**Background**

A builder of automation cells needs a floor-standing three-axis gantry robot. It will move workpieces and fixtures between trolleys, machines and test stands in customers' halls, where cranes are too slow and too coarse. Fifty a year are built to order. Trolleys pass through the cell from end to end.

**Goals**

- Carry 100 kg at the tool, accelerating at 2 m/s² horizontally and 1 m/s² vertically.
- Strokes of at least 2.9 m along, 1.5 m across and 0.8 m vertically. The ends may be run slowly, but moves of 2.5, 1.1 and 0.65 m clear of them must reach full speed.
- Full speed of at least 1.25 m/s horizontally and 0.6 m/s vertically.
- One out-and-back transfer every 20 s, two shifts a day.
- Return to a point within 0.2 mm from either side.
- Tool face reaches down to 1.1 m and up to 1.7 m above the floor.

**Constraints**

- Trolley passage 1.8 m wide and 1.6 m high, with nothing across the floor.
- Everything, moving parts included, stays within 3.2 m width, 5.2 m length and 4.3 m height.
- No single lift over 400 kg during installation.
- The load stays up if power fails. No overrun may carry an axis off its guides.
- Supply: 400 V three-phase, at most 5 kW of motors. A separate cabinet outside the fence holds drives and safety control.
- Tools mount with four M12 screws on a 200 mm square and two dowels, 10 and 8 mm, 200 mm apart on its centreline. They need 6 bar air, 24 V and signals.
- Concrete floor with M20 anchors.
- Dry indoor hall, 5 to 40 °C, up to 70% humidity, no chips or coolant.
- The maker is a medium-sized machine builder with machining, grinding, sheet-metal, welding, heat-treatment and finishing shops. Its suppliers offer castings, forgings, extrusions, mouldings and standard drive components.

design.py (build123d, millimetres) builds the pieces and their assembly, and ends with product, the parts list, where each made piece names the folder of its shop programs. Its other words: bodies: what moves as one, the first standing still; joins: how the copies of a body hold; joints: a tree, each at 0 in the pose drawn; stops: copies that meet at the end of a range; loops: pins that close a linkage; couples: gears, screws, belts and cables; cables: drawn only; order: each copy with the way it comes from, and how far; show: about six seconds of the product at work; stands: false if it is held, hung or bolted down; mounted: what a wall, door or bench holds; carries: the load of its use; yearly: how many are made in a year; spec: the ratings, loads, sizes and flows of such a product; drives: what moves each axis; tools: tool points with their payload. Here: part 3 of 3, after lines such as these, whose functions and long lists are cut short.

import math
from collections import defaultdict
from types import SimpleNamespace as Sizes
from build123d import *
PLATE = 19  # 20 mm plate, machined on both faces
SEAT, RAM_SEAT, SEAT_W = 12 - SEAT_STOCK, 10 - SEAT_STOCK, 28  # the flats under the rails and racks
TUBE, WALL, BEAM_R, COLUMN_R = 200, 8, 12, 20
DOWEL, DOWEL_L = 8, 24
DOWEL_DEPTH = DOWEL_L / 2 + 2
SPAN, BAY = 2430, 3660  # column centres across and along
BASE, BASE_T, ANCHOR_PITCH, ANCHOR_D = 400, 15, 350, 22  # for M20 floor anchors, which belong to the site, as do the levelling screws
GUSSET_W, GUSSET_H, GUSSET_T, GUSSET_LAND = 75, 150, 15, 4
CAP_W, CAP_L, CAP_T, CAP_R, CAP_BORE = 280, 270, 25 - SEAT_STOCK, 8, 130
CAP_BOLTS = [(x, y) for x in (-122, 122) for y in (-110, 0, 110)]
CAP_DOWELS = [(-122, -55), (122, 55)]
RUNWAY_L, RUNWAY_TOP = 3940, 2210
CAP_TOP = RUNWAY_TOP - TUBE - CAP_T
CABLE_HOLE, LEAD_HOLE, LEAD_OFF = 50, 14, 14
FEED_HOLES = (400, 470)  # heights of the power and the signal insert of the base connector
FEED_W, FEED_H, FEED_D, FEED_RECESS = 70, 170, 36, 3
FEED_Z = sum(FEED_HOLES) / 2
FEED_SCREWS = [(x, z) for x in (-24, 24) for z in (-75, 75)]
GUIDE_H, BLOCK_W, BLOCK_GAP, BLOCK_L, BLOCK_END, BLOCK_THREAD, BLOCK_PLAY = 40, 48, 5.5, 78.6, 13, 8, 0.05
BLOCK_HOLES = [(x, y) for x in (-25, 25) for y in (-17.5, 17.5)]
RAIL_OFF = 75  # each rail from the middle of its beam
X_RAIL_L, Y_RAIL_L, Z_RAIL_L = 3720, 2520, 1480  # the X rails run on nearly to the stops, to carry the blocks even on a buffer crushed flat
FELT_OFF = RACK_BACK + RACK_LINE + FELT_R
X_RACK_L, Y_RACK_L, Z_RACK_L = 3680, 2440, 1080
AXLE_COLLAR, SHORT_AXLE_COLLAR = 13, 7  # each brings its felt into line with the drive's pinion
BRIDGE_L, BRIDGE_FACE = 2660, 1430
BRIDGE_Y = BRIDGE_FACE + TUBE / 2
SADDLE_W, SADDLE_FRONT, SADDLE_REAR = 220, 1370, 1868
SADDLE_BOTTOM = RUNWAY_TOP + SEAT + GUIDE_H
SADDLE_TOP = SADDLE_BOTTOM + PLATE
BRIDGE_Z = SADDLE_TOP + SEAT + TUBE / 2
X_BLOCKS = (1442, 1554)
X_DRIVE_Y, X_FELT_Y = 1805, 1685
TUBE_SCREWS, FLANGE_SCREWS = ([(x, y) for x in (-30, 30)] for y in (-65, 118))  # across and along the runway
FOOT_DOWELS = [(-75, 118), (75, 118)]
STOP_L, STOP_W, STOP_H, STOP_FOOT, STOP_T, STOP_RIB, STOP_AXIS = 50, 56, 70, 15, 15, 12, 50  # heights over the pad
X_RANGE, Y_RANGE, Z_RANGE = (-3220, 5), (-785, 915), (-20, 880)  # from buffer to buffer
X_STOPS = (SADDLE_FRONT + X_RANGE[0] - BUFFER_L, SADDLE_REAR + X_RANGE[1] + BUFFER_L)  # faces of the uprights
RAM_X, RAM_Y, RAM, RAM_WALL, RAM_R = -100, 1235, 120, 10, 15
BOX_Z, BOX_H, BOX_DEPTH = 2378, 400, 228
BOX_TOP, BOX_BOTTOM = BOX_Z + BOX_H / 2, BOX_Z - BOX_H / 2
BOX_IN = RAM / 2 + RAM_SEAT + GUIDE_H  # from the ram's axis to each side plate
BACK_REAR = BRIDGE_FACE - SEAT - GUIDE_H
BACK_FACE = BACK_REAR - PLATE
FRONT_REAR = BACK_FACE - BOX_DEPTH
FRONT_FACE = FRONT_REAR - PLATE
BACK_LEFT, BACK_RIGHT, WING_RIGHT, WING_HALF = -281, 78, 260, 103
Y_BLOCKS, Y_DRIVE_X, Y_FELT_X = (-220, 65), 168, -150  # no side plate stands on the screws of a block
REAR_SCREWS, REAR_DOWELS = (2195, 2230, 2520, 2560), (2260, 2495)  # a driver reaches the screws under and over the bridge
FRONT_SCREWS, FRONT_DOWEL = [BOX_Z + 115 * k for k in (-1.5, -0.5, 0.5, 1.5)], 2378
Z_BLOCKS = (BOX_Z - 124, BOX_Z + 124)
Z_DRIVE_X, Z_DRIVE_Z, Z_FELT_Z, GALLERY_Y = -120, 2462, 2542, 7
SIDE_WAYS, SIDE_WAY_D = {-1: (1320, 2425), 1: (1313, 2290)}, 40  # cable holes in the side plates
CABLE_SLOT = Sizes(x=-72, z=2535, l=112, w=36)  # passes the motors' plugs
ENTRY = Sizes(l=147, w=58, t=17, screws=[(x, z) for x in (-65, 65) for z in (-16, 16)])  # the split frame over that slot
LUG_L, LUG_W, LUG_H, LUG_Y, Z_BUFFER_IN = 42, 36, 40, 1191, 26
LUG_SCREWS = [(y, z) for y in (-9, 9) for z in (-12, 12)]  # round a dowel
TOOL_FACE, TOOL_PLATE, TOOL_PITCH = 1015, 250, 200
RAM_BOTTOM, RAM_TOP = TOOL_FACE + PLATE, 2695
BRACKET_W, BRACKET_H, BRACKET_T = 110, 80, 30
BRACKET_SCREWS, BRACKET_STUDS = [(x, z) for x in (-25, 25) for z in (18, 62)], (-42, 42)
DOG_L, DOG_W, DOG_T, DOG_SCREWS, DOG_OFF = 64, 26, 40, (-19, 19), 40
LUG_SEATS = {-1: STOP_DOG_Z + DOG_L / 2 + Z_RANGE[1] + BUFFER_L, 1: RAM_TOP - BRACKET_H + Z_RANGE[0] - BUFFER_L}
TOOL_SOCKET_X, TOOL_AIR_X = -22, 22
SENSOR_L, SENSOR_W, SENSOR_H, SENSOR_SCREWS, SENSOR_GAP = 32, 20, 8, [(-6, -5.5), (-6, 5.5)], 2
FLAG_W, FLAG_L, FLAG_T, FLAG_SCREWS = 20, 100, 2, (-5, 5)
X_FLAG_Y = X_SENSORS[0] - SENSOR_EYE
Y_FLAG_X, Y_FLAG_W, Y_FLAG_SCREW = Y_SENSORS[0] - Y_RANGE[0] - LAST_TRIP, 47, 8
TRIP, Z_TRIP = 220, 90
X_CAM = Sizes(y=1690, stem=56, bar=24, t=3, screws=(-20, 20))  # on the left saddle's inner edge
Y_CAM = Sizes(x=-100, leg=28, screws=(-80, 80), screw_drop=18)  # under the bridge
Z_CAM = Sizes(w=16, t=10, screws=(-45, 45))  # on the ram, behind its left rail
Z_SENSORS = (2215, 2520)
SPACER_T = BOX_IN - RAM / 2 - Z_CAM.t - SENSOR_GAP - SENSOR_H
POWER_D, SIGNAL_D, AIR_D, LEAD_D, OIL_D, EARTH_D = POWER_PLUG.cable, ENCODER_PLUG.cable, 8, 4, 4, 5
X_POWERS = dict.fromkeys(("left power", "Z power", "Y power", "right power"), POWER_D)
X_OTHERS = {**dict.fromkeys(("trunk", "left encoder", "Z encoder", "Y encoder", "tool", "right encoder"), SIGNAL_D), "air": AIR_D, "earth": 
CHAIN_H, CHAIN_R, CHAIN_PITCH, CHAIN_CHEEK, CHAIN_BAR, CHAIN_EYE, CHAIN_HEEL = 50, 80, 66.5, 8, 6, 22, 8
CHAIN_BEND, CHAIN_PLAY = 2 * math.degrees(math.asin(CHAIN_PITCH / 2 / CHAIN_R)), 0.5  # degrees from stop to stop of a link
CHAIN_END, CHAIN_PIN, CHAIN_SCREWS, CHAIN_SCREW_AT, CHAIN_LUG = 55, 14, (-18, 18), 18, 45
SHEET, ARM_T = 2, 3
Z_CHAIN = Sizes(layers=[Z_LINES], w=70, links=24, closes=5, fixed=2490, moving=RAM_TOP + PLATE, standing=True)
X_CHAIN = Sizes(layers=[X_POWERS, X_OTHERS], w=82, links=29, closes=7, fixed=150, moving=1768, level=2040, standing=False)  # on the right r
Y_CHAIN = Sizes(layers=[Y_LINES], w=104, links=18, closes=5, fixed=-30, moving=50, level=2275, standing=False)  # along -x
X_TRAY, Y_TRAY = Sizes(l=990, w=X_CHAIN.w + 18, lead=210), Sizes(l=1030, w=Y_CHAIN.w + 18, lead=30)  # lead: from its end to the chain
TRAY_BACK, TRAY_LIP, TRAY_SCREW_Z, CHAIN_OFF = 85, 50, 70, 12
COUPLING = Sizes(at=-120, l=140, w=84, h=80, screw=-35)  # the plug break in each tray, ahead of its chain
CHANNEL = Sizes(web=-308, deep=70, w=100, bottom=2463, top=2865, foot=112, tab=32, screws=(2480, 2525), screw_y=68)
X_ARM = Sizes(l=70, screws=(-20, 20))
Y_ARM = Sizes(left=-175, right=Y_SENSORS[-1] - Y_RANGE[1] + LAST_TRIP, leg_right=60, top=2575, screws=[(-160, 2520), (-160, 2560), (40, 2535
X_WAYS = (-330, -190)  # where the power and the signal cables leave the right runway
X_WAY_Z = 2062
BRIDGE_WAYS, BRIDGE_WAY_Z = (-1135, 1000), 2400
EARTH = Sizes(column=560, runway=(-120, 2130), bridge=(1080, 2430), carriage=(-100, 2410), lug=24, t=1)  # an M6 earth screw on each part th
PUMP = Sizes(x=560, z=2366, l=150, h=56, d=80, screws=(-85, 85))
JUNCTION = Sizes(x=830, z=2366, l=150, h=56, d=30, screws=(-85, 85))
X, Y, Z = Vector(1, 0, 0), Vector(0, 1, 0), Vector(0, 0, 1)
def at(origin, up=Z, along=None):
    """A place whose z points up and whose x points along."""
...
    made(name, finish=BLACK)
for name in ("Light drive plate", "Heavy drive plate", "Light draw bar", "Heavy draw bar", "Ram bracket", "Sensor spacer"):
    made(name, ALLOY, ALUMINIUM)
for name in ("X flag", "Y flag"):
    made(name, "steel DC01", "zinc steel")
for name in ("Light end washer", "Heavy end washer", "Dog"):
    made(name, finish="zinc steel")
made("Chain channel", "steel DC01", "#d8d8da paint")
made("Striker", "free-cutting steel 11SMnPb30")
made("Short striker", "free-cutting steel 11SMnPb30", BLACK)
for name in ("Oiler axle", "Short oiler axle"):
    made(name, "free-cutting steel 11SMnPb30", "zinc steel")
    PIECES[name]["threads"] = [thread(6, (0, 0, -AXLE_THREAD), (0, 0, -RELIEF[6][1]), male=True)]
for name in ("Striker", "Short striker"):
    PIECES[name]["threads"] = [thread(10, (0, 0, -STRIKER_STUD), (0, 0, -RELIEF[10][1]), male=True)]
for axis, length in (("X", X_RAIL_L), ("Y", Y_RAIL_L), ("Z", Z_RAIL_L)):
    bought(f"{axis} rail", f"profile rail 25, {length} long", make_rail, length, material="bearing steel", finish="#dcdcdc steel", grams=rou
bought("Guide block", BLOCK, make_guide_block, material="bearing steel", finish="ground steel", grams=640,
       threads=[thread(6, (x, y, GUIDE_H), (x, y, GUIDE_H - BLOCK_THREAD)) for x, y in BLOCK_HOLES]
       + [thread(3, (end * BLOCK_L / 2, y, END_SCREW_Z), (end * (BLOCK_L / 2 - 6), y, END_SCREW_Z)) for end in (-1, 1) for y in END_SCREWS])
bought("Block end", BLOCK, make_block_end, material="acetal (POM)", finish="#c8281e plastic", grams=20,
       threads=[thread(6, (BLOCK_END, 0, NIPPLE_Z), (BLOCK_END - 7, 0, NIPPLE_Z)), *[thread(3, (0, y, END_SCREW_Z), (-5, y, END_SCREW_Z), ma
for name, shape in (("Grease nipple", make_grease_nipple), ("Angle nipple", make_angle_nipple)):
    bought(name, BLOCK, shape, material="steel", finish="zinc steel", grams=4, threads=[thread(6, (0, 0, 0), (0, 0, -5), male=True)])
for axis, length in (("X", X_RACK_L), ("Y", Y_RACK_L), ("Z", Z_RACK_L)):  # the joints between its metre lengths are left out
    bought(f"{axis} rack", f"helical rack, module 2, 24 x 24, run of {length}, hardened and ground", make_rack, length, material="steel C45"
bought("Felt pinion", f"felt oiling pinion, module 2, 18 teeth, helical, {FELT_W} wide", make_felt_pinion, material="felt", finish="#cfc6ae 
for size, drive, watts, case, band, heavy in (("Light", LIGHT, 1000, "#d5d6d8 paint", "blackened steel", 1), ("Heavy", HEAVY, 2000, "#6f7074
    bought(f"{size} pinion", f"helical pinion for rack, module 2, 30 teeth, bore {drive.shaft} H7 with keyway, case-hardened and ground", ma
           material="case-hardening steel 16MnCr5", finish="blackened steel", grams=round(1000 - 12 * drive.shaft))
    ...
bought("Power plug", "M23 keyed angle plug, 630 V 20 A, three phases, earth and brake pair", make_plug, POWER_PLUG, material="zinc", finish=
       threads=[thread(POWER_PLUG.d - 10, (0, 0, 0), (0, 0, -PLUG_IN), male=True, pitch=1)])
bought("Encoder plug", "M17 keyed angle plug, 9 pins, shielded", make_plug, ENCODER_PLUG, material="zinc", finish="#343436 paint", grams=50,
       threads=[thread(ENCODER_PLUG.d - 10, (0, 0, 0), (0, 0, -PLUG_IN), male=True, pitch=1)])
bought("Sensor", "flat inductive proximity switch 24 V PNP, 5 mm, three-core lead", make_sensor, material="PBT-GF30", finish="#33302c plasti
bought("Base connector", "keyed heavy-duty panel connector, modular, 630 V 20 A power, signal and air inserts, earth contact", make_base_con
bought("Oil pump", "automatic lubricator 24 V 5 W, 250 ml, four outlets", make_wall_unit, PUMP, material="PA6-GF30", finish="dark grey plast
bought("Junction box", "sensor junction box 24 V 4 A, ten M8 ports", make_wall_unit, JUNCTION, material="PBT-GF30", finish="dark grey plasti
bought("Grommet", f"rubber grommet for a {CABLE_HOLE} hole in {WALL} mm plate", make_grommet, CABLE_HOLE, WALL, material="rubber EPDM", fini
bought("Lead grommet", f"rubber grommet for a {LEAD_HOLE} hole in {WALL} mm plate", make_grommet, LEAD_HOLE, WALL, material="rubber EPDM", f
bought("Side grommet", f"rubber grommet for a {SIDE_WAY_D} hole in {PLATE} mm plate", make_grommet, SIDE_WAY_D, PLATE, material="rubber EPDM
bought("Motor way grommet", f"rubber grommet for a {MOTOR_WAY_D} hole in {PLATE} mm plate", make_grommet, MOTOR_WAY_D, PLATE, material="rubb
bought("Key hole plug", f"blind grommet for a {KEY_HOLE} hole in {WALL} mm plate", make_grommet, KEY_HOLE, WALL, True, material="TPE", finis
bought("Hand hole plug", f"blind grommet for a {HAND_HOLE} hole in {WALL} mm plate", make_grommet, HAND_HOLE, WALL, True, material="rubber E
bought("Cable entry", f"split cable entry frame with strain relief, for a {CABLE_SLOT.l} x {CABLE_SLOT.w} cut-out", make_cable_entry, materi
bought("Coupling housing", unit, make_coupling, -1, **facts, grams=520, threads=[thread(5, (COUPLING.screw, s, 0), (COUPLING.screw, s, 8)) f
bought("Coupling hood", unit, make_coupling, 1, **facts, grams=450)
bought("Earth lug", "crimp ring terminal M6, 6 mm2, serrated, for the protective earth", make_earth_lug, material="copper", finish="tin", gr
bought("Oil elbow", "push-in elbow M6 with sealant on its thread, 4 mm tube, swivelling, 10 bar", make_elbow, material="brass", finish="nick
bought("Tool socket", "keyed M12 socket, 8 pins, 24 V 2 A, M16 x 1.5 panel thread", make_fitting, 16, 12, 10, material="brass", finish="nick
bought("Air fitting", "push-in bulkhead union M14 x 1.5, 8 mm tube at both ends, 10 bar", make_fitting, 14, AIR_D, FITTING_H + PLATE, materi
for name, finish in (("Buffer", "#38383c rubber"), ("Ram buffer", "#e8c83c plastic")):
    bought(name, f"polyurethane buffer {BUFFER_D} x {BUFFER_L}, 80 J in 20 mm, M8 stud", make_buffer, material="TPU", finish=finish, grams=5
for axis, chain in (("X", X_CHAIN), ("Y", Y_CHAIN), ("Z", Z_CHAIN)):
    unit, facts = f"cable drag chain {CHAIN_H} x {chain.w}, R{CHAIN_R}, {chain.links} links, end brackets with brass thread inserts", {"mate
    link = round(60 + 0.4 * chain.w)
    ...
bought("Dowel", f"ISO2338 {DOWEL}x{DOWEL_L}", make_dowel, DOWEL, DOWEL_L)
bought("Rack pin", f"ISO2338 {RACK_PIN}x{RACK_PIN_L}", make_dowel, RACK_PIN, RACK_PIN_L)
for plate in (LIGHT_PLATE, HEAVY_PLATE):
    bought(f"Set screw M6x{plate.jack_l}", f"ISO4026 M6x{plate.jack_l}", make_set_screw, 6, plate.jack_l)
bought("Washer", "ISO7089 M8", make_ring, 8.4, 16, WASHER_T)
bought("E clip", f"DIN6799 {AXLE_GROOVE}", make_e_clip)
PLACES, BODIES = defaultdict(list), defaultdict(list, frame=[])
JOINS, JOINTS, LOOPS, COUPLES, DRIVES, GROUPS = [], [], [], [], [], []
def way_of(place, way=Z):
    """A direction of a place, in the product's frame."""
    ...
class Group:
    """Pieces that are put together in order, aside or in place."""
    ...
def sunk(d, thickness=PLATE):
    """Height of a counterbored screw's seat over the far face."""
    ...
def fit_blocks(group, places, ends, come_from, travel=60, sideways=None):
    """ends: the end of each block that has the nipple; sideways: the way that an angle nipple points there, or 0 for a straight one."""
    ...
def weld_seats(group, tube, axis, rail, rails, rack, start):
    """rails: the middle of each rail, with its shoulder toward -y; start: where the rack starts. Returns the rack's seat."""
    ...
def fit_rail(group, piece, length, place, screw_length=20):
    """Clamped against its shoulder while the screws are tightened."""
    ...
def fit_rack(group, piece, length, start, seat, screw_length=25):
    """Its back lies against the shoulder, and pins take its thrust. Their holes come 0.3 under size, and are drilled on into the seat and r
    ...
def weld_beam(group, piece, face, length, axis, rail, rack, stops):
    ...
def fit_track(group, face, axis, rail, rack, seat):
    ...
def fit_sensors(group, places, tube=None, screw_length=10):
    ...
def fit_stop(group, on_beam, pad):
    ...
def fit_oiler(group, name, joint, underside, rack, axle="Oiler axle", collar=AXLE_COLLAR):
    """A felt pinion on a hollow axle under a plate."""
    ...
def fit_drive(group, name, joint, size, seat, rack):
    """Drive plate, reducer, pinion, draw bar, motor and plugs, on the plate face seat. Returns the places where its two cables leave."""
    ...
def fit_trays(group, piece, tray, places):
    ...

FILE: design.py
def fit_chain(group, axis, chain, place, moving, path):
    """Every link is a body that bends one way only, between its heel and its bevel."""
    (pins, _), unit = chain_pins(chain), Group(f"{axis} chain", group.body)
    bodies = [group.body, *(f"{axis} link {k + 1}" for k in range(chain.links)), moving]
    start, = unit.fit(f"{axis} chain start", place * Pos(pins[0]))
    names = [unit.copy(f"{axis} chain link", place * at(a, (b - a).normalized().cross(Y), (b - a).normalized()), body) for a, b, body in zip(pins, pins[1:], bodies[1:])]
    names.append(unit.copy(f"{axis} chain end", place * at(pins[-1], -Z, -X), moving))
    unit.steps += [{"put": [name], "in_place": "opened"} for name in names]  # its cheeks snap over the pins of the link before
    combs = [(place * Pos(CHAIN_SCREW_AT - 8, 0, 0), group.body, start), (place * at(pins[-1], -Z, -X) * Pos(CHAIN_END - CHAIN_SCREW_AT + 8, 0, 0), moving, names[-1])]
    for (comb, body, bracket), way in zip(combs, (-X, X)):
        JOINS.append([*unit.fit(f"{axis} strain relief", comb, way=way, travel=15, body=body), bracket, "clamp"])  # it clips between the cross bars
    group.take(unit, path=[list(p) for p in path])
    for k, (pin, bend) in enumerate(zip(pins, chain_bends(chain))):
        way = 1 if k < chain.closes else -1
        on, moves = bodies[k:k + 2][::way]
        where = {"at": list((place * Pos(pin)).position), "axis": list(way_of(place, Y * -way))}
        if k == chain.closes:  # a pin like all the others
            LOOPS.append({"between": [on, moves], **where})
        else:
            JOINTS.append({"name": f"{axis} pin {k}", "type": "hinge", "on": on, "moves": moves, **where, "range": [round(-bend, 3), round(CHAIN_BEND + CHAIN_PLAY - bend, 3)], "limp": True})  # it carries itself against its heels
    group.screws(5, 8, place * at((CHAIN_SCREW_AT, 0, -CHAIN_H / 2), -Z), [(0, s) for s in CHAIN_SCREWS], SHEET)
    if not chain.standing:
        floor = place * Pos(COUPLING.at, 0, -CHAIN_H / 2)
        group.step([group.copy(f"Coupling {half}", floor) for half in ("housing", "hood")], Z, 100)
        group.screws(5, 8, floor * at((COUPLING.screw, 0, 0), -Z), [(0, s) for s in CHAIN_SCREWS], SHEET)


def fit_grommets(group, wall, places, piece="Grommet"):
    JOINS.extend([name, wall, "snap"] for name in group.fit(piece, *places, travel=30))


def fit_earth(group, place):
    """On a spot that is kept bare of paint. Returns the place where the wire leaves."""
    group.fit("Earth lug", place, travel=10)
    group.screws(6, 12, place, [(0, 0)], EARTH.t)
    return place * Pos(EARTH.lug, 0, 3.6)


site, EARTHS = Group("site", "frame"), {}

# ---- Columns and runways; the anchors are tightened last, when the runways are level and parallel ----
for side in (-1, 1):
    for end in (-1, 1):
        column, foot = Group(f"column {len(PLACES['Base plate']) + 1}", "frame"), Pos(side * SPAN / 2, end * BAY / 2, 0)
        base, = column.fit("Base plate", foot)
        tube, = column.weld("Feed column tube" if end < 0 else "Column tube", [foot * Pos(0, 0, BASE_T)], base)
        column.weld("Gusset", [foot * Rot(0, 0, turn) * at((TUBE / 2, GUSSET_T / 2, BASE_T), -Y) for turn in (0, 90, 180, 270)], base, tube, way=Y)
        cap, = column.weld("Column cap", [foot * Pos(0, 0, CAP_TOP - CAP_T)], tube)
        column.pins("Dowel", cap, *[foot * Pos(x, y, CAP_TOP - DOWEL_L / 2) for x, y in CAP_DOWELS])
        if end < 0:
            fit_grommets(column, tube, [foot * at((0, TUBE / 2, z), Y) for z in FEED_HOLES])
            socket = foot * at((0, TUBE / 2, FEED_Z), Y)
            column.fit("Base connector", socket)
            column.screws(5, 12, socket, FEED_SCREWS, 5)
            EARTHS[side] = fit_earth(column, foot * at((0, TUBE / 2, EARTH.column), Y, -Z))
        site.take(column, Z)

RUNWAYS, X_RACK_RUNS, X_BUFFERS = {side: at((side * SPAN / 2, 0, RUNWAY_TOP), Z, -Y) for side in (-1, 1)}, {}, {}
for side, hand in ((-1, "Left"), (1, "Right")):
    runway, face = Group(f"{hand.lower()} runway", "frame"), RUNWAYS[side]
    tube, stop_pads, rack_seat = weld_beam(runway, f"{hand} runway tube", face, RUNWAY_L, "X", X_RAIL_L, X_RACK_L, X_STOP_PLACES)
    pads = [Pos(side * SPAN / 2, end * BAY / 2, CAP_TOP) for end in (-1, 1)]
    runway.weld("Runway pad", pads, tube, way=-Z)
    X_RACK_RUNS[side] = fit_track(runway, face, "X", X_RAIL_L, X_RACK_L, rack_seat)
    X_BUFFERS[side] = [fit_stop(runway, face * place, pad) for place, pad in zip(X_STOP_PLACES, stop_pads)]
    fit_sensors(runway, [face * place for place in X_SENSOR_PLACES + X_LIMIT_PLACES * (side < 0)], tube)
    fit_grommets(runway, tube, [face * place for place in runway_hands(side > 0)], "Hand hole plug")
    fit_grommets(runway, tube, [face * place for place in RISERS])
    if side > 0:
        fit_grommets(runway, tube, [face * beam_side(-y, RUNWAY_TOP - X_WAY_Z, 1) for y in X_WAYS])
        EARTHS["runway"] = fit_earth(runway, face * RUNWAY_EARTH)
    site.take(runway, Z)
    for pad in pads:
        for row in (-1, 1):
            site.screws(12, 25, pad * Rot(180, 0, 0), [p for p in CAP_BOLTS if p[0] * row > 0], sunk(12, CAP_T), clear=20, aside=X * row * 150)

# ---- Bridge ----
bridge, BRIDGE = Group("bridge", "bridge"), at((0, BRIDGE_FACE, BRIDGE_Z), -Y, -X)
bridge_tube, stop_pads, rack_seat = weld_beam(bridge, "Bridge tube", BRIDGE, BRIDGE_L, "Y", Y_RAIL_L, Y_RACK_L, Y_STOP_PLACES)
FEET = {side: Pos(side * SPAN / 2, BRIDGE_Y, SADDLE_TOP) for side in (-1, 1)}
SADDLES = {side: at((side * SPAN / 2, BRIDGE_Y, SADDLE_BOTTOM), Z, -Y) for side in (-1, 1)}
bridge.weld("Bridge foot", FEET.values(), bridge_tube, way=-Z)
Y_RACK_RUN = fit_track(bridge, BRIDGE, "Y", Y_RAIL_L, Y_RACK_L, rack_seat)
fit_sensors(bridge, [BRIDGE * place for place in Y_SENSOR_PLACES], bridge_tube)
fit_grommets(bridge, bridge_tube, [BRIDGE * beam_back(-x, BRIDGE_Z - BRIDGE_WAY_Z) for x in BRIDGE_WAYS])
fit_grommets(bridge, bridge_tube, [BRIDGE * place for place in BRIDGE_HANDS], "Hand hole plug")
EARTHS["bridge"] = fit_earth(bridge, BRIDGE * BRIDGE_EARTH * Rot(0, 0, 180))

# ---- Back plate: its blocks are run onto the bridge's rails first, and it is screwed to them there ----
bridge.body = "carriage"
BACK, FRONT = at((RAM_X, BACK_REAR, BOX_Z), -Y), at((RAM_X, FRONT_REAR, BOX_Z), -Y)
SIDES = {side: at((RAM_X + side * SIDE_MID - PLATE / 2, RAM_Y, BOX_Z), X, Y) for side in (-1, 1)}
blocks = [(x, BRIDGE_Z + side * RAIL_OFF) for x in Y_BLOCKS for side in (-1, 1)]
fit_blocks(bridge, [BACK * Pos(*on_box(*p), -GUIDE_H) for p in blocks], [-1, -1, 1, 1], X, BRIDGE_L / 2 - BACK_LEFT + 50, [0, 0, -1, 1])
carriage, RAM_BUFFERS = Group("carriage", "carriage"), {}
carriage.fit("Back plate", BACK)
fit_oiler(carriage, "Y oiler", "traverse", at((Y_FELT_X, BACK_REAR, Y_FELT_Z), -Y, -X), Y_RACK_RUN)
carriage.fit("Oil elbow", at((Y_FELT_X, BACK_FACE, Y_FELT_Z), -Y, Z))
EARTHS["carriage"] = fit_earth(carriage, at((EARTH.carriage[0], BACK_FACE, EARTH.carriage[1]), -Y, Z))
STRIKERS = [carriage.fit(piece, at((x, BACK_REAR - PLATE / 2, BRIDGE_Z), way))[0] for piece, x, way in (("Striker", BACK_LEFT, -X), ("Short striker", WING_RIGHT, X))]
carriage.fit("Y cam", Pos(Y_CAM.x, BACK_REAR, Y_CAM_Z), way=Y)
carriage.screws(4, 10, at((Y_CAM.x, BACK_REAR, Y_CAM_Z - Y_CAM.screw_drop), Y), [(s, 0) for s in Y_CAM.screws], FLAG_T)
bridge.take(carriage, -Y, 150)
bridge.screws(6, 20, BACK, [on_box(x + u, z + v) for x, z in blocks for u, v in BLOCK_HOLES], sunk(6))
bridge.body = "bridge"
Y_BUFFERS = [fit_stop(bridge, BRIDGE * place, pad) for place, pad in zip(Y_STOP_PLACES, stop_pads)]

# ---- Saddles: each is screwed to its blocks on the rails; the bridge is then lowered onto them ----
# Only the left one is dowelled. The right one floats in the foot's clearance holes, and is tightened once the bridge has run its whole travel.
site.body = "bridge"
for side, hand in ((-1, "left"), (1, "right")):
    saddle, place = Group(f"{hand} saddle", "bridge"), SADDLES[side]
    fit_blocks(site, [place * Pos(x, y, -GUIDE_H) for x, y in SADDLE_BLOCKS], [1, 1, -1, -1], Y, RUNWAY_L / 2 - SADDLE_FRONT + 50, [0, 0, -1, 1])
    plate, = saddle.fit("Saddle", place)
    if side < 0:
        saddle.pins("Dowel", plate, *[FEET[side] * Pos(x, y, SEAT - 0.5 - DOWEL_L) for x, y in FOOT_DOWELS])
    fit_oiler(saddle, f"{hand} X oiler", "travel", place * Pos(*SADDLE_FELT, 0), X_RACK_RUNS[side])
    saddle.fit("Oil elbow", place * Pos(*SADDLE_FELT, PLATE) * Rot(0, 0, -90 * side))
    site.take(saddle, Z)
    site.screws(6, 20, place, [(x + u, y + v) for x, y in SADDLE_BLOCKS for u, v in BLOCK_HOLES], sunk(6))
site.take(bridge, Z, 300)
for foot in FEET.values():
    site.screws(12, 30, foot, TUBE_SCREWS, SEAT + WALL, clear=TUBE)
    site.screws(12, 25, foot, FLANGE_SCREWS, SEAT)
fit_grommets(site, bridge_tube, [BRIDGE * place for place in over_feet(-1)], "Key hole plug")

# ---- Side plates and ram. The left plate is dowelled and guides the ram in; the right one is laid against the blocks on the ram's other rail and only then screwed to the back plate ----
site.body = "carriage"
Z_BLOCK_PLACES = {side: [at((RAM_X + side * (RAM / 2 + RAM_SEAT), RAM_Y, z), X * side, Z) for z in Z_BLOCKS] for side in (-1, 1)}
Z_SENSOR_PLACES = [at((RAM_X - BOX_IN + SPACER_T, RAM_Y + DOG_OFF, z), X, Z * way) for z, way in zip(Z_SENSORS, (-1, 1))]


def outside(side):
    return at((RAM_X + side * BOX_IN, 0, 0), X * side, Y * side)


def build_cheek(side, hand):
    """A side plate with its lug and buffer."""
    cheek = Group(f"{hand.lower()} cheek", "carriage")
    plate, = cheek.fit(f"{hand} side plate", SIDES[side])
    lug = at((RAM_X + side * BOX_IN, LUG_Y, LUG_SEATS[side]), Z * side, X * -side)
    cheek.pins("Dowel", plate, lug * at((-DOWEL_L / 2, 0, -LUG_H / 2), X))
    cheek.fit("Buffer lug", lug, way=X)
    cheek.screws(8, 25, outside(side), [(side * (LUG_Y + y), lug_middle(side) + z) for y, z in LUG_SCREWS], sunk(8))
    RAM_BUFFERS[side], = cheek.fit("Ram buffer", lug * Pos(Z_BUFFER_IN, 0, 0))
    fit_grommets(cheek, plate, [SIDES[side] * side_outer(side, *SIDE_WAYS[side])], "Side grommet" if side < 0 else "Motor way grommet")
    return cheek, plate


def screw_z_blocks(group, side):
    group.screws(6, 20, outside(side), [(side * (RAM_Y + y), z + s) for z in Z_BLOCKS for s, y in BLOCK_HOLES], sunk(6), clear=10, aside=Y * -300)


def screw_cheek(side):
    site.screws(8, 25, at((RAM_X + side * SIDE_MID, BACK_FACE, 0), Y, -X), [(0, z) for z in REAR_SCREWS], sunk(8))


cheek, plate = build_cheek(-1, "Left")
fit_blocks(cheek, Z_BLOCK_PLACES[-1], [-1, 1], X)
screw_z_blocks(cheek, -1)
cheek.fit("Sensor spacer", *[place * Pos(0, 0, -SPACER_T) for place in Z_SENSOR_PLACES])
fit_sensors(cheek, Z_SENSOR_PLACES, screw_length=35)
cheek.pins("Dowel", plate, at((RAM_X - SIDE_MID, FRONT_REAR + DOWEL_DEPTH, FRONT_DOWEL), -Y), *[at((RAM_X - SIDE_MID, BACK_FACE - DOWEL_L / 2, z), Y) for z in REAR_DOWELS])
site.take(cheek, -Y)
screw_cheek(-1)
site.fit("Y flag", Pos(Y_FLAG_X, BACK_REAR, Y_FLAG_Z), way=Y)
site.screws(4, 10, at((Y_FLAG_X + Y_FLAG_SCREW, BACK_REAR, 0), Y, -X), [(0, z) for z in Y_FLAG_SCREWS], FLAG_T)

ram, RAM_PLACE = Group("ram", "ram"), Pos(RAM_X, RAM_Y, RAM_BOTTOM)
tube, = ram.fit("Ram tube", RAM_PLACE)
rack_seat = weld_seats(ram, tube, "Z", Z_RAIL_L, [RAM_PLACE * place for place in Z_RAIL_PLACES], Z_RACK_L, RAM_PLACE * Z_RACK_PLACE)
for place in Z_RAIL_PLACES:
    fit_rail(ram, "Z rail", Z_RAIL_L, RAM_PLACE * place * Pos(0, 0, RAM_SEAT), screw_length=25)
Z_RACK_RUN = fit_rack(ram, "Z rack", Z_RACK_L, RAM_PLACE * Z_RACK_PLACE * Pos(0, 0, RAM_SEAT), rack_seat, screw_length=30)


def fit_brackets(group, places):
    names = [group.fit("Ram bracket", RAM_PLACE * place)[0] for place in places]
    for place in places:
        group.screws(8, 30, RAM_PLACE * place, BRACKET_SCREWS, sunk(8, BRACKET_T))
    return names


top_brackets = fit_brackets(ram, BRACKET_PLACES[4:])
for place in Z_CAM_PLACES:
    ram.fit("Z cam", RAM_PLACE * place)
    ram.screws(6, 12, RAM_PLACE * place, [(0, s) for s in Z_CAM.screws], sunk(6, Z_CAM.t))
TOP = Pos(RAM_X, RAM_Y, RAM_TOP)
top_plate, = ram.fit("Top plate", TOP)
ram.screws(8, 25, TOP, TOP_SCREWS, sunk(8))
fit_grommets(ram, top_plate, [TOP * Pos(TOP_WAY_X, 0, PLATE)], "Side grommet")
site.take(ram, Z, BOX_TOP - RAM_BOTTOM + 60)

fit_blocks(site, Z_BLOCK_PLACES[1][::-1], [1, -1], -Z, BOX_TOP - RAM_BOTTOM + 20)
site.take(build_cheek(1, "Right")[0], X, 60)
screw_z_blocks(site, 1)
screw_cheek(1)

site.body = "ram"
site.pins("Dowel", tube, RAM_PLACE * DOG_PLACE * Pos(0, 0, -RAM_WALL))
stop_dog, = site.fit("Dog", RAM_PLACE * DOG_PLACE)
site.screws(10, 40, RAM_PLACE * DOG_PLACE, [(0, s) for s in DOG_SCREWS], sunk(10, DOG_T))
fit_brackets(site, BRACKET_PLACES[:4])
tool = Group("tool plate", "ram")
tool.fit("Tool plate", Pos(RAM_X, RAM_Y, TOOL_FACE))
tool.fit("Tool socket", RAM_PLACE * Pos(TOOL_SOCKET_X, 0, 0))
tool.fit("Air fitting", RAM_PLACE * Pos(TOOL_AIR_X, 0, 0))
site.take(tool, -Z)
site.screws(8, 25, RAM_PLACE * Rot(180, 0, 0), TOOL_SCREWS, sunk(8))

# ---- Front plate and the carriage's drives ----
site.body, front = "carriage", Group("front", "carriage")
front.fit("Front plate", FRONT)
fit_oiler(front, "Z oiler", "lift", at((Z_FELT_X, FRONT_REAR, Z_FELT_Z), -Y, Z), Z_RACK_RUN, "Short oiler axle", SHORT_AXLE_COLLAR)
Z_ELBOW = at((Z_FELT_X, FRONT_FACE + GALLERY_Y, BOX_TOP), Z, -X)
front.fit("Oil elbow", Z_ELBOW)
site.take(front, -Y)
site.screws(8, 25, FRONT, [(side * SIDE_MID, z - BOX_Z) for side in (-1, 1) for z in FRONT_SCREWS], sunk(8))
OUTLETS = {"Z": fit_drive(site, "Z", "lift", "Heavy", at((Z_DRIVE_X, FRONT_FACE, Z_DRIVE_Z), -Y, Z), Z_RACK_RUN),
           "Y": fit_drive(site, "Y", "traverse", "Light", at((Y_DRIVE_X, BACK_FACE, Y_DRIVE_Z), -Y, -X), Y_RACK_RUN)}

# ---- X drives, flags and what hangs behind the bridge ----
site.body = "bridge"
for side, hand in ((-1, "left"), (1, "right")):
    OUTLETS[hand] = fit_drive(site, f"{hand} X", "travel", "Light", SADDLES[side] * Pos(*SADDLE_DRIVE, PLATE), X_RACK_RUNS[side])
for piece, side, edge, y, screws, t in (("X flag", -1, -1, X_FLAG_Y, FLAG_SCREWS, FLAG_T), ("X flag", 1, -1, X_FLAG_Y, FLAG_SCREWS, FLAG_T), ("X cam", -1, 1, X_CAM.y, X_CAM.screws, X_CAM.t)):
    place = at((side * SPAN / 2 + edge * SADDLE_W / 2, y, SADDLE_BOTTOM + PLATE / 2), X * edge, Y * edge)
    site.fit(piece, place)
    site.screws(4, 10, place, [(s, 0) for s in screws], t)
BRIDGE_REAR = BRIDGE_FACE + TUBE
fit_trays(site, "Y tray", Y_TRAY, [at((-start, BRIDGE_REAR, Y_TRAY_FLOOR), Z, -X) for start in Y_TRAY_STARTS])
for piece, unit in (("Oil pump", PUMP), ("Junction box", JUNCTION)):
    place = at((unit.x, BRIDGE_REAR, unit.z), Y)
    site.fit(piece, place)
    site.screws(6, 12, place, [(s, 0) for s in unit.screws], 4)

# ---- Cable chains ----
Y_CHAIN_PLACE = at((-Y_CHAIN.fixed, Y_CHAIN_Y, Y_CHAIN.level), Z, -X)
fit_chain(site, "Y", Y_CHAIN, Y_CHAIN_PLACE, "carriage", [Z * 400])
site.body = "carriage"
site.fit("Y chain arm", Pos(0, BACK_REAR, Y_FLAG_Z))
BEHIND = at((0, BACK_REAR, 0), Y, -X)
site.screws(6, 20, BEHIND, [(-x, z) for x, z in Y_ARM.screws], ARM_T)
site.fit("Cable entry", at((CABLE_SLOT.x, BACK_REAR + ARM_T, CABLE_SLOT.z), Y))
site.screws(5, 30, BEHIND, [(-x, z) for x, z in ENTRY_SCREWS], ARM_T + ENTRY.t)
site.screws(5, 8, Pos(-Y_CHAIN.moving - CHAIN_SCREW_AT, Y_CHAIN_Y, Y_CHAIN_TOP), [(0, s) for s in CHAIN_SCREWS], ARM_T)

CHANNEL_PLACE = at((CHANNEL.web, RAM_Y, CHANNEL.bottom), X, Z)
site.fit("Chain channel", CHANNEL_PLACE, way=-Z)
site.screws(6, 12, at((CHANNEL.web + CHANNEL_REACH, RAM_Y, 0), -X, -Y), [(s * CHANNEL.screw_y, z) for s in (-1, 1) for z in CHANNEL.screws], SHEET)
Z_CHAIN_PLACE = at((Z_CHAIN_X, RAM_Y, Z_CHAIN.fixed), X, Z)
fit_chain(site, "Z", Z_CHAIN, Z_CHAIN_PLACE, "ram", [Z * 400])
site.body = "ram"
site.screws(5, 12, TOP * Pos(TOP_WAY_X, 0, PLATE), [(0, -CHAIN_LUG), (0, CHAIN_LUG)], 4)

site.body, OUTER = "frame", SPAN / 2 + TUBE / 2
fit_trays(site, "X tray", X_TRAY, [at((OUTER, start, X_TRAY_FLOOR), Z, Y) for start in X_TRAY_STARTS])
X_CHAIN_PLACE = at((OUTER + CHAIN_OFF + X_CHAIN.w / 2, X_CHAIN.fixed, X_CHAIN.level), Z, Y)
fit_chain(site, "X", X_CHAIN, X_CHAIN_PLACE, "bridge", [Z * 60, X * 200])
site.body, arm = "bridge", at((SPAN / 2 + SADDLE_W / 2, X_ARM_Y, X_CHAIN_TOP), Z, Y)
site.fit("X chain arm", arm, way=-Y)
site.screws(6, 12, arm * at((0, 0, SADDLE_TOP - PLATE / 2 - X_CHAIN_TOP), -Y), [(s, 0) for s in X_ARM.screws], ARM_T)
site.screws(5, 8, arm, [(0, s - X_CHAIN_MID) for s in CHAIN_SCREWS], ARM_T)

# ======== Cables and lines ========
# The cabinet stands outside the cell's fence and feeds both base connectors; each supply has its breaker or fuse there. Its two-channel stop circuit brakes all four drives,
# drops the Z brake and then takes their torque off; a fault of one X drive stops both. If the supply fails, the drives short the X and Y windings, which brakes them.
# Every line is plugged ahead of the X chain and again ahead of the Y chain, so the cables in the chains are finished leads that are changed without opening a beam.
#   400 V three-phase, 16 A breaker, cabinet -> four servo drives -> right base connector:
#     left X, right X and Y motor, 1 kW, 2.8 A (8.4 A peak): 6 A drives, one 4G1.5 power cable each, whose earth core bonds the motor
#     Z motor, 2 kW, 5.5 A (16.5 A peak): 12 A drive, 4G1.5 + 2 x 0.75 power cable, drawn as thick as the others
#   24 V, 1 A from the Z drive's brake output -> the pair in the Z power cable -> Z brake
#   5 V, 0.2 A from each drive -> its encoder cable -> that motor's absolute encoder
#   24 V, 4 A control supply -> signal trunk -> junction box on the bridge -> two Y and two Z limit switches (safety inputs), four more Y switches (PLC inputs) and the oil pump (PLC output)
#   24 V, 0.2 A -> base connectors -> two X limit switches on the left runway (safety inputs), and the home and station switch of each runway (PLC inputs)
#   24 V, 2 A with six signals -> tool cable -> tool socket; air at 6 bar, from a shut-off valve at the cabinet -> 8 mm hose -> air union
#   Protective earth, 6 mm2: base connectors -> both front columns and the right runway -> bridge -> carriage; the ram carries only 24 V
#   Oil: pump -> four 4 mm tubes -> the felt pinions of the four racks
CABLES = []


def route(d, corners, finish="black rubber"):
    """A cable along (body, point) corners, each rounded with a radius of a little over three diameters; a point that comes with its direction is no corner. None is a plug break."""
    if None in corners:
        k = corners.index(None)
        return route(d, corners[:k], finish), route(d, corners[k + 1:], finish)
    points, through = [Vector(corner[1]) for corner in corners], []
    ways = [(b - a).normalized() for a, b in zip(points, points[1:])]
    for k, (body, _, *given) in enumerate(corners):
        before, after = 2 * given or (ways[max(k - 1, 0)], ways[min(k, len(ways) - 1)])
        cut = 3.3 * d * math.tan(math.radians(before.get_angle(after)) / 2)
        for point, way in ((points[k] - before * cut, before), (points[k] + after * cut, after))[:1 + (cut > 0.1)]:
            through.append([body, [round(v, 1) for v in point], [round(v, 4) for v in way]])
    CABLES.append({"d": d, "finish": finish, "through": through})


def on(body, *points):
    return [(body, p) for p in points]


def in_chain(axis, chain, place, name, fixed, moving):
    """Through the coupling, if the chain lies in a tray, and from end to end of the chain through the middle of each link."""
    lane, (pins, _) = lanes(chain)[name], chain_pins(chain)
    links = [place * at((a + b) / 2, (b - a).normalized().cross(Y), (b - a).normalized()) * Pos(0, -lane.across, lane.inward) for a, b in zip(pins, pins[1:])]
    start, end = ((place * Pos(x, -lane.across, z)).position for x, z in ((0, lane.inward), (chain.moving - chain.fixed, 2 * CHAIN_R - lane.inward)))
    ahead, behind = ((fixed, (place * Pos(COUPLING.at + way * COUPLING.l / 2, -lane.across, lane.inward)).position) for way in (-1, 1))
    return [ahead, None, behind] * (not chain.standing) + [(fixed, start), *[(f"{axis} link {k}", link.position, way_of(link, X)) for k, link in enumerate(links, 1)], (moving, end)]


def packed(names):
    """Each line's place in a round bundle."""
    return {name: Vector(12, 0).rotate(Axis.Z, 360 * k / len(names)) for k, name in enumerate(names)}


X_LANES, Y_LANES, Z_LANES = ({name: lane.across for name, lane in lanes(chain).items()} for chain in (X_CHAIN, Y_CHAIN, Z_CHAIN))
X_LINES = X_OTHERS | X_POWERS
SIGNALS, POWERS = packed(list(X_LINES)[:6]), packed(list(X_LINES)[6:])
COLUMN_Y, RUNWAY_Z, BRIDGE_IN = -BAY / 2, RUNWAY_TOP - TUBE / 2, BRIDGE_Y + 30
DUCT_END, ARM_Z, WELL_Y = Y_TRAY.l - Y_TRAY_STARTS[0], CABLE_SLOT.z, BACK_FACE - 42
BLUE, CLEAR_TUBE = "#27405f plastic", "#c9b56a plastic"


def up_to_runway(name):
    """From the base connector up the column, along the runway and out of its side."""
    power = name in POWERS
    p, lane = {**SIGNALS, **POWERS}[name], X_CHAIN_PLACE.position.X + X_LANES[name]
    x, z, out = SPAN / 2 + (RISER_OFF if power else -RISER_OFF) + p.X, X_WAY_Z + p.Y, X_WAYS[not power] - p.X
    foot, y = FEED_HOLES[not power] + p.Y, COLUMN_Y + p.Y
    return on("frame", (SPAN / 2 + p.X, COLUMN_Y + TUBE / 2 + FEED_RECESS, foot), (SPAN / 2 + p.X, y, foot), (x, y, foot + 500), (x, y, z + 20), (x, X_WAYS[0] - 300, z), (x, out, z), (lane, out, z))


def through_x_chain(name):
    lane, y = X_CHAIN_PLACE.position.X + X_LANES[name], X_WAYS[1] - 30 if name in X_POWERS else X_CHAIN.fixed + COUPLING.at - COUPLING.l / 2 - 25
    return on("frame", (lane, y, X_CHAIN.level + lanes(X_CHAIN)[name].inward)) + in_chain("X", X_CHAIN, X_CHAIN_PLACE, name, "frame", "bridge")


def up_to_bridge(name):
    return up_to_runway(name) + through_x_chain(name)


def off_x_chain(name, y, z):
    lane = X_CHAIN_PLACE.position.X + X_LANES[name]
    return on("bridge", (lane, y, X_CHAIN.level + 2 * CHAIN_R - lanes(X_CHAIN)[name].inward), (lane, y, z))


def on_to_carriage(name):
    """Through the Y chain, over the bridge and through the slot in the back plate."""
    y, rise, slot = Y_CHAIN_Y + Y_LANES[name], -Y_CHAIN.moving + 76 + Y_LANES[name], CABLE_SLOT.x + Y_LANES[name]
    return in_chain("Y", Y_CHAIN, Y_CHAIN_PLACE, name, "bridge", "carriage") + on(
        "carriage", (rise, y, Y_CHAIN.level + 2 * CHAIN_R), (rise, y, ARM_Z), (rise, BRIDGE_REAR - 50, ARM_Z), (slot, BRIDGE_FACE, ARM_Z), (slot, WELL_Y, ARM_Z))


def through_duct(name):
    y, high = Y_CHAIN_Y + Y_LANES[name], SADDLE_TOP + 55
    return up_to_bridge(name) + off_x_chain(name, y, high) + on("bridge", (DUCT_END, y, high), (DUCT_END - 150, y, Y_CHAIN.level)) + on_to_carriage(name)


def to_plug(body, outlet, straight):
    return on(body, (outlet * Pos(straight, 0, 0)).position, outlet.position)


def from_sensor(body, place):
    """A switch's lead, from its end down through the hole in the beam."""
    return on(body, *[(place * Pos(-SENSOR_L / 2 - x, 0, z)).position for x, z in ((0, SENSOR_H - 2), (LEAD_OFF + 1, SENSOR_H - 2), (LEAD_OFF + 1, -40))])


def port(k):
    """A lead's last stretch, up into the junction box."""
    x, y, z = JUNCTION.x + 14 * (4.5 - k), BRIDGE_REAR + JUNCTION.d / 2, JUNCTION.z - JUNCTION.h / 2
    return on("bridge", (x, y, z - 28), (x, y, z))


def pump_port(k):
    x, y, z = PUMP.x + 25 * (k - 1.5), BRIDGE_REAR + 25, PUMP.z - PUMP.h / 2
    return on("bridge", (x, y, z), (x, y, z - 35))


def from_pump_to_duct(name, start):
    x, y, z = start[-1][1]
    return start + on("bridge", (x - 90, Y_CHAIN_Y + Y_LANES[name], Y_CHAIN.level + 20), (x - 190, Y_CHAIN_Y + Y_LANES[name], Y_CHAIN.level)) + on_to_carriage(name)


RIGHT_WAY = packed(["left power", 0, 1, "left encoder", 2, 3, "left oil", 4, 5])
for k, kind in enumerate(("power", "encoder")):
    d, outlet = X_LINES[f"right {kind}"], OUTLETS["right"][k]
    y = Y_CHAIN_Y + 20 - 24 * k
    route(d, up_to_bridge(f"right {kind}") + off_x_chain(f"right {kind}", y, BRIDGE_WAY_Z + 10)
          + on("bridge", (outlet.position.X, y, BRIDGE_WAY_Z + 60)) + to_plug("bridge", outlet, outlet.position.Y - y))

    outlet, p, y = OUTLETS["left"][k], RIGHT_WAY[f"left {kind}"], Y_CHAIN_Y + 18 - 16 * k
    z, right, left = BRIDGE_WAY_Z + p.Y, BRIDGE_WAYS[1] + p.X, BRIDGE_WAYS[0] + p.X
    route(d, up_to_bridge(f"left {kind}") + off_x_chain(f"left {kind}", y, z)
          + on("bridge", (right, y, z), (right, BRIDGE_IN + p.X, z), (left, BRIDGE_IN + p.X, z), (left, y, z)) + to_plug("bridge", outlet, outlet.position.Y - y))

    for n, axis in enumerate("YZ"):
        name, outlet, (_, way_z) = f"{axis} {kind}", OUTLETS[axis][k], SIDE_WAYS[1]
        slot, y, z, out = CABLE_SLOT.x + Y_LANES[name], WELL_Y + 12 * n - 6, way_z + 6 - 12 * k, RAM_X + BOX_IN + PLATE + 36 + 11 * n
        end = outlet.position
        tail = on("carriage", (out, end.Y, end.Z)) if axis == "Y" else on("carriage", (out, FRONT_FACE - 60, z), (end.X, end.Y + 110, end.Z - 85), (end.X, end.Y, end.Z - 85))
        route(d, through_duct(name) + on("carriage", (slot, y, z), (out, y, z)) + tail + on("carriage", end))

for name, fitting, finish in (("tool", TOOL_SOCKET_X, "black rubber"), ("air", TOOL_AIR_X, BLUE)):
    (way_y, way_z), lane, slot, leg = SIDE_WAYS[-1], Z_LANES[name], CABLE_SLOT.x + Y_LANES[name], Z_CHAIN_X + 2 * CHAIN_R
    route(X_LINES[name], through_duct(name)
          + on("carriage", (slot, way_y, way_z + lane), (Z_CHAIN_X, way_y, way_z + lane), (Z_CHAIN_X, RAM_Y + lane, way_z + lane))
          + in_chain("Z", Z_CHAIN, Z_CHAIN_PLACE, name, "carriage", "ram")
          + on("ram", (leg, RAM_Y + lane, RAM_TOP - 100), (RAM_X + fitting, RAM_Y, RAM_BOTTOM + 200), (RAM_X + fitting, RAM_Y, RAM_BOTTOM + FITTING_H)), finish)

route(SIGNAL_D, up_to_bridge("trunk") + off_x_chain("trunk", BRIDGE_REAR + JUNCTION.d / 2, JUNCTION.z - JUNCTION.h / 2 - 28) + port(0))
for k, place in enumerate(Y_SENSOR_PLACES):
    lead, p = from_sensor("bridge", BRIDGE * place), RIGHT_WAY[k]
    x, z, y = BRIDGE_WAYS[1] + p.X, BRIDGE_WAY_Z + p.Y, BRIDGE_REAR + JUNCTION.d / 2 + 8
    route(LEAD_D, lead + on("bridge", (x, BRIDGE_IN, z), (x, y, z), (x - 60, y, JUNCTION.z - JUNCTION.h / 2 - 28)) + port(k + 1))
for k, (name, place) in enumerate(zip(("lower switch", "upper switch"), Z_SENSOR_PLACES)):
    tail = [(place * Pos(-SENSOR_L / 2 - x, 0, SENSOR_H / 2)).position for x in (30, 0)]
    route(LEAD_D, from_pump_to_duct(name, port(k + 7)[::-1]) + on("carriage", (CABLE_SLOT.x + Y_LANES[name], WELL_Y, tail[0].Z + 5), (tail[0].X, WELL_Y - 16, tail[0].Z), *tail))
route(LEAD_D, port(9)[::-1] + on("bridge", (PUMP.x + PUMP.l / 2 + 50, BRIDGE_REAR + JUNCTION.d / 2, JUNCTION.z - JUNCTION.h / 2 - 28), (PUMP.x + PUMP.l / 2, BRIDGE_REAR + 40, PUMP.z - 15)))

for side, places in ((-1, X_SENSOR_PLACES + X_LIMIT_PLACES), (1, X_SENSOR_PLACES)):
    for k, place in enumerate(places):
        x, y, z = side * SPAN / 2 - RISER_OFF + 4 * (k - len(places) / 2 + 0.5), COLUMN_Y, RUNWAY_Z + 10 * k
        lead = from_sensor("frame", RUNWAYS[side] * place)
        route(LEAD_D, lead + on("frame", (x, lead[-1][1].Y - 60, z), (x, y, z), (x, y, FEED_HOLES[1] + 500), (x + RISER_OFF, y, FEED_HOLES[1]), (x + RISER_OFF, y + TUBE / 2 + FEED_RECESS, FEED_HOLES[1])))


GREEN_YELLOW = "#7a9a2a plastic"

for side in (-1, 1):
    x, y, z = EARTHS[side].position
    route(EARTH_D, on("frame", (x, y, z), (x, y + 8, FEED_Z + FEED_H / 2 - 18)), GREEN_YELLOW)
way_in, way_out, stud = up_to_runway("earth"), through_x_chain("earth"), EARTHS["runway"].position
route(EARTH_D, way_in + on("frame", (way_in[-1][1][0], X_WAYS[0], stud.Z - 25), (stud.X, X_WAYS[1] - 20, stud.Z)) + on("frame", stud), GREEN_YELLOW)
bridge_stud, lane = EARTHS["bridge"].position, Y_CHAIN_Y + Y_LANES["earth"]
route(EARTH_D, on("frame", stud, stud - Y * 25, (stud.X + 60, stud.Y - 25, stud.Z - 25)) + way_out + off_x_chain("earth", BRIDGE_REAR + 25, bridge_stud.Z) + to_plug("bridge", EARTHS["bridge"], 60), GREEN_YELLOW)
route(EARTH_D, to_plug("bridge", EARTHS["bridge"], 25)[::-1] + on("bridge", (bridge_stud.X + 25, lane, SADDLE_TOP + 55), (DUCT_END, lane, SADDLE_TOP + 55), (DUCT_END - 150, lane, Y_CHAIN.level))
      + on_to_carriage("earth") + to_plug("carriage", EARTHS["carriage"], 30), GREEN_YELLOW)


def to_elbow(body, elbow, straight):
    return to_plug(body, elbow * Pos(ELBOW_REACH, 0, ELBOW_AXIS), straight)


y_elbow, left_elbow, right_elbow, z_elbow = PLACES["Oil elbow"]
route(OIL_D, from_pump_to_duct("Y oil", pump_port(0)) + on("carriage", (CABLE_SLOT.x + Y_LANES["Y oil"], WELL_Y, Y_FELT_Z + 90)) + to_elbow("carriage", y_elbow, 25), CLEAR_TUBE)
over = BOX_TOP + ELBOW_AXIS
route(OIL_D, from_pump_to_duct("Z oil", pump_port(1)) + on("carriage", (RAM_X - SIDE_MID + 40, WELL_Y, ARM_Z + 40), (RAM_X - SIDE_MID + 25, WELL_Y, over), (RAM_X - SIDE_MID, WELL_Y - 30, over))
      + to_elbow("carriage", z_elbow, Z_FELT_X - ELBOW_REACH - RAM_X + SIDE_MID), CLEAR_TUBE)
route(OIL_D, pump_port(3) + on("bridge", (DUCT_END - 40, X_FELT_Y, SADDLE_TOP + ELBOW_AXIS + 10)) + to_elbow("bridge", right_elbow, 60), CLEAR_TUBE)
p = RIGHT_WAY["left oil"]
y, z, right, left = BRIDGE_REAR + 35, BRIDGE_WAY_Z + p.Y, BRIDGE_WAYS[1] + p.X, BRIDGE_WAYS[0] + p.X
route(OIL_D, pump_port(2) + on("bridge", (right - 60, y, z - 55), (right, y, z), (right, BRIDGE_IN + p.X, z), (left, BRIDGE_IN + p.X, z), (left, X_FELT_Y, z))
      + to_elbow("bridge", left_elbow, left + SPAN / 2 - FELT_OFF - ELBOW_REACH), CLEAR_TUBE)


def rolled(axis, chain, start, end):
    bend = [k for k, angle in enumerate(chain_bends(chain, (start + end) / 2)) if angle > 10 and k != chain.closes]
    return {f"{axis} pin {k}": round(now - drawn, 3) for k, (now, drawn) in enumerate(zip(chain_bends(chain, end), chain_bends(chain))) if k not in (chain.closes, bend[0], bend[-1])}


def show(*strokes):
    steps, start = [], Vector()
    for target, seconds in strokes:
        stroke = Vector(target) - start
        count = math.ceil(max(map(abs, stroke)) / CHAIN_PITCH)
        stations = [[round(v, 1) for v in start + stroke * (1 - math.cos(math.pi * k / count)) / 2] for k in range(count + 1)]
        for before, after in zip(stations, stations[1:]):
            move = dict(zip(("travel", "traverse", "lift"), after))
            for axis, chain, way, a, b in zip("XYZ", (X_CHAIN, Y_CHAIN, Z_CHAIN), (1, -1, 1), before, after):
                move |= rolled(axis, chain, way * a, way * b) if a != b else {}
            steps.append({"move": move, "seconds": round(seconds / count, 3), "steady": True})
        start = Vector(target)
    return steps


def copies(piece):
    shape = SHAPES[piece]()
    return [place * shape for place in PLACES[piece]]


if __name__ == "__main__":
    assembly = Compound(children=[
        *copies("Base plate"),  # Base plate
        *copies("Column tube"),  # Column tube
        *copies("Feed column tube"),  # Feed column tube
        *copies("Gusset"),  # Gusset
        *copies("Column cap"),  # Column cap
        *copies("Runway pad"),  # Runway pad
        *copies("Left runway tube"),  # Left runway tube
        *copies("Right runway tube"),  # Right runway tube
        *copies("Bridge tube"),  # Bridge tube
        *copies("End cap"),  # End cap
        *copies("X rail seat"),  # X rail seat
        *copies("Y rail seat"),  # Y rail seat
        *copies("X rack seat"),  # X rack seat
        *copies("Y rack seat"),  # Y rack seat
        *copies("Bridge foot"),  # Bridge foot
        *copies("Saddle"),  # Saddle
        *copies("Back plate"),  # Back plate
        *copies("Front plate"),  # Front plate
        *copies("Left side plate"),  # Left side plate
        *copies("Right side plate"),  # Right side plate
        *copies("Buffer lug"),  # Buffer lug
        *copies("Ram tube"),  # Ram tube
        *copies("Tool plate"),  # Tool plate
        *copies("Top plate"),  # Top plate
        *copies("Z rail seat"),  # Z rail seat
        *copies("Z rack seat"),  # Z rack seat
        *copies("Stop pad"),  # Stop pad
        *copies("Z cam"),  # Z cam
        *copies("X tray"),  # X tray
        *copies("Y tray"),  # Y tray
        *copies("X chain arm"),  # X chain arm
        *copies("Y chain arm"),  # Y chain arm
        *copies("X cam"),  # X cam
        *copies("Y cam"),  # Y cam
        *copies("Stop foot"),  # Stop foot
        *copies("Stop upright"),  # Stop upright
        *copies("Stop rib"),  # Stop rib
        *copies("Light drive plate"),  # Light drive plate
        *copies("Heavy drive plate"),  # Heavy drive plate
        *copies("Light draw bar"),  # Light draw bar
        *copies("Heavy draw bar"),  # Heavy draw bar
        *copies("Ram bracket"),  # Ram bracket
        *copies("Sensor spacer"),  # Sensor spacer
        *copies("X flag"),  # X flag
        *copies("Y flag"),  # Y flag
        *copies("Light end washer"),  # Light end washer
        *copies("Heavy end washer"),  # Heavy end washer
        *copies("Dog"),  # Dog
        *copies("Chain channel"),  # Chain channel
        *copies("Oiler axle"),  # Oiler axle
        *copies("Short oiler axle"),  # Short oiler axle
        *copies("Striker"),  # Striker
        *copies("Short striker"),  # Short striker
        *copies("X rail"),  # X rail
        *copies("Y rail"),  # Y rail
        *copies("Z rail"),  # Z rail
        *copies("Guide block"),  # Guide block
        *copies("Block end"),  # Block end
        *copies("Grease nipple"),  # Grease nipple
        *copies("Angle nipple"),  # Angle nipple
        *copies("X rack"),  # X rack
        *copies("Y rack"),  # Y rack
        *copies("Z rack"),  # Z rack
        *copies("Felt pinion"),  # Felt pinion
        *copies("Light pinion"),  # Light pinion
        *copies("Light key"),  # Light key
        *copies("Light reducer nose"),  # Light reducer nose
        *copies("Light ring gear"),  # Light ring gear
        *copies("Light reducer adapter"),  # Light reducer adapter
        *copies("Light output shaft"),  # Light output shaft
        *copies("Light sun shaft"),  # Light sun shaft
        *copies("Light output bearing"),  # Light output bearing
        *copies("Light hub bearing"),  # Light hub bearing
        *copies("Light output seal"),  # Light output seal
        *copies("Light planet A"),  # Light planet A
        *copies("Light motor housing"),  # Light motor housing
        *copies("Light stator"),  # Light stator
        *copies("Light rotor"),  # Light rotor
        *copies("Light motor bearing"),  # Light motor bearing
        *copies("Light motor seal"),  # Light motor seal
        *copies("Light encoder"),  # Light encoder
        *copies("Heavy pinion"),  # Heavy pinion
        *copies("Heavy key"),  # Heavy key
        *copies("Heavy reducer nose"),  # Heavy reducer nose
        *copies("Heavy ring gear"),  # Heavy ring gear
        *copies("Heavy reducer adapter"),  # Heavy reducer adapter
        *copies("Heavy output shaft"),  # Heavy output shaft
        *copies("Heavy sun shaft"),  # Heavy sun shaft
        *copies("Heavy output bearing"),  # Heavy output bearing
        *copies("Heavy hub bearing"),  # Heavy hub bearing
        *copies("Heavy output seal"),  # Heavy output seal
        *copies("Heavy planet A"),  # Heavy planet A
        *copies("Heavy planet B"),  # Heavy planet B
        *copies("Heavy first carrier"),  # Heavy first carrier
        *copies("Heavy motor housing"),  # Heavy motor housing
        *copies("Heavy stator"),  # Heavy stator
        *copies("Heavy rotor"),  # Heavy rotor
        *copies("Heavy motor bearing"),  # Heavy motor bearing
        *copies("Heavy motor seal"),  # Heavy motor seal
        *copies("Heavy encoder"),  # Heavy encoder
        *copies("Heavy brake"),  # Heavy brake
        *copies("Power plug"),  # Power plug
        *copies("Encoder plug"),  # Encoder plug
        *copies("Sensor"),  # Sensor
        *copies("Base connector"),  # Base connector
        *copies("Oil pump"),  # Oil pump
        *copies("Junction box"),  # Junction box
        *copies("Grommet"),  # Grommet
        *copies("Lead grommet"),  # Lead grommet
        *copies("Side grommet"),  # Side grommet
        *copies("Motor way grommet"),  # Motor way grommet
        *copies("Key hole plug"),  # Key hole plug
        *copies("Hand hole plug"),  # Hand hole plug
        *copies("Cable entry"),  # Cable entry
        *copies("Coupling housing"),  # Coupling housing
        *copies("Coupling hood"),  # Coupling hood
        *copies("Earth lug"),  # Earth lug
        *copies("Oil elbow"),  # Oil elbow
        *copies("Tool socket"),  # Tool socket
        *copies("Air fitting"),  # Air fitting
        *copies("Buffer"),  # Buffer
        *copies("Ram buffer"),  # Ram buffer
        *copies("X chain link"),  # X chain link
        *copies("X strain relief"),  # X strain relief
        *copies("X chain start"),  # X chain start
        *copies("X chain end"),  # X chain end
        *copies("Y chain link"),  # Y chain link
        *copies("Y strain relief"),  # Y strain relief
        *copies("Y chain start"),  # Y chain start
        *copies("Y chain end"),  # Y chain end
        *copies("Z chain link"),  # Z chain link
        *copies("Z strain relief"),  # Z strain relief
        *copies("Z chain start"),  # Z chain start
        *copies("Z chain end"),  # Z chain end
        *copies("Dowel"),  # Dowel
        *copies("Rack pin"),  # Rack pin
        *copies("Set screw M6x25"),  # Set screw M6x25
        *copies("Set screw M6x30"),  # Set screw M6x30
        *copies("Washer"),  # Washer
        *copies("E clip"),  # E clip
        *copies("Screw M5x12"),  # Screw M5x12
        *copies("Screw M6x20"),  # Screw M6x20
        *copies("Screw M6x25"),  # Screw M6x25
        *copies("Screw M10x30"),  # Screw M10x30
        *copies("Screw M3x10"),  # Screw M3x10
        *copies("Screw M12x25"),  # Screw M12x25
        *copies("Screw M4x10"),  # Screw M4x10
        *copies("Screw M12x30"),  # Screw M12x30
        *copies("Screw M8x25"),  # Screw M8x25
        *copies("Screw M3x35"),  # Screw M3x35
        *copies("Screw M6x30"),  # Screw M6x30
        *copies("Screw M8x30"),  # Screw M8x30
        *copies("Screw M6x12"),  # Screw M6x12
        *copies("Screw M10x40"),  # Screw M10x40
        *copies("Screw M10x25"),  # Screw M10x25
        *copies("Screw M8x20"),  # Screw M8x20
        *copies("Screw M8x35"),  # Screw M8x35
        *copies("Screw M6x35"),  # Screw M6x35
        *copies("Screw M5x8"),  # Screw M5x8
        *copies("Screw M5x30"),  # Screw M5x30
    ])

product = {
    "name": "Three-axis gantry robot",
    "yearly": 50,
    "pieces": PIECES,
    "bodies": dict(BODIES),
    "joins": JOINS,
    "joints": [
        {"name": "travel", "type": "slide", "on": "frame", "moves": "bridge", "at": [-SPAN / 2 - RAIL_OFF, X_BLOCKS[0], SADDLE_BOTTOM - GUIDE_H / 2], "axis": [0, 1, 0], "range": X_RANGE},
        {"name": "traverse", "type": "slide", "on": "bridge", "moves": "carriage", "at": [RAM_X, BACK_REAR + GUIDE_H / 2, BRIDGE_Z + RAIL_OFF], "axis": [1, 0, 0], "range": Y_RANGE},
        {"name": "lift", "type": "slide", "on": "carriage", "moves": "ram", "at": [RAM_X + BOX_IN - GUIDE_H / 2, RAM_Y, BOX_Z], "axis": [0, 0, 1], "range": Z_RANGE},
        *JOINTS,
    ],
    "stops": [
        *[{"joint": "travel", "at": end, "between": ["Saddle-1", buffer]} for end, buffer in zip(X_RANGE, X_BUFFERS[-1])],
        *[{"joint": "traverse", "at": end, "between": [striker, buffer]} for end, striker, buffer in zip(Y_RANGE, STRIKERS, Y_BUFFERS)],
        {"joint": "lift", "at": Z_RANGE[0], "between": [top_brackets[0], RAM_BUFFERS[1]]},
        {"joint": "lift", "at": Z_RANGE[1], "between": [stop_dog, RAM_BUFFERS[-1]]},
    ],
    "couples": COUPLES,
    "drives": DRIVES,  # the travel has two, one on each runway, geared together in the controller
    "tools": [{"on": "Tool plate-1", "at": [RAM_X, RAM_Y, TOOL_FACE], "payload_kg": 100}],
    "loops": LOOPS,
    "cables": CABLES,
    "order": GROUPS + site.steps,
    "show": show(((0, 0, 500), 1.2), ((-1700, 680, 500), 2.1), ((-1700, 680, 220), 0.8), ((X_RANGE[1] - TRIP, 0, Z_RANGE[0] + Z_TRIP), 1.9), ((0, 0, 0), 0.9)),
    "carries": [{"on": ["Tool plate-1"], "newtons": 1000}],
    "stands": False,
    "mounted": [f"Base plate-{k}" for k in range(1, 5)],  # anchored to the floor
    "spec": {
        "grams": 1_500_000,
        "volts": 400,
        "watts": 5000,
        "mates": [["Tool plate-1", "M12"]],
        "loads": [
            {"on": "Tool plate-1", "newtons": 1100, "way": [0, 0, -1]}, {"on": "Tool plate-1", "newtons": 200, "way": [0, 1, 0]},  # 100 kg, lifted at 1 and moved at 2 m/s2
            {"on": "Stop upright-1", "newtons": 28000, "way": [0, -1, 0], "at": [-SPAN / 2, X_STOPS[0], RUNWAY_TOP + SEAT + STOP_AXIS]},  # a blow at full speed, should the limits fail
        ],
        "flows": [{"of": "air", "bar": 6, "in": [RAM_X + TOOL_AIR_X, RAM_Y, RAM_BOTTOM + FITTING_H - 2], "out": [RAM_X + TOOL_AIR_X, RAM_Y, TOOL_FACE + 2], "bore": 6}],
    },
}
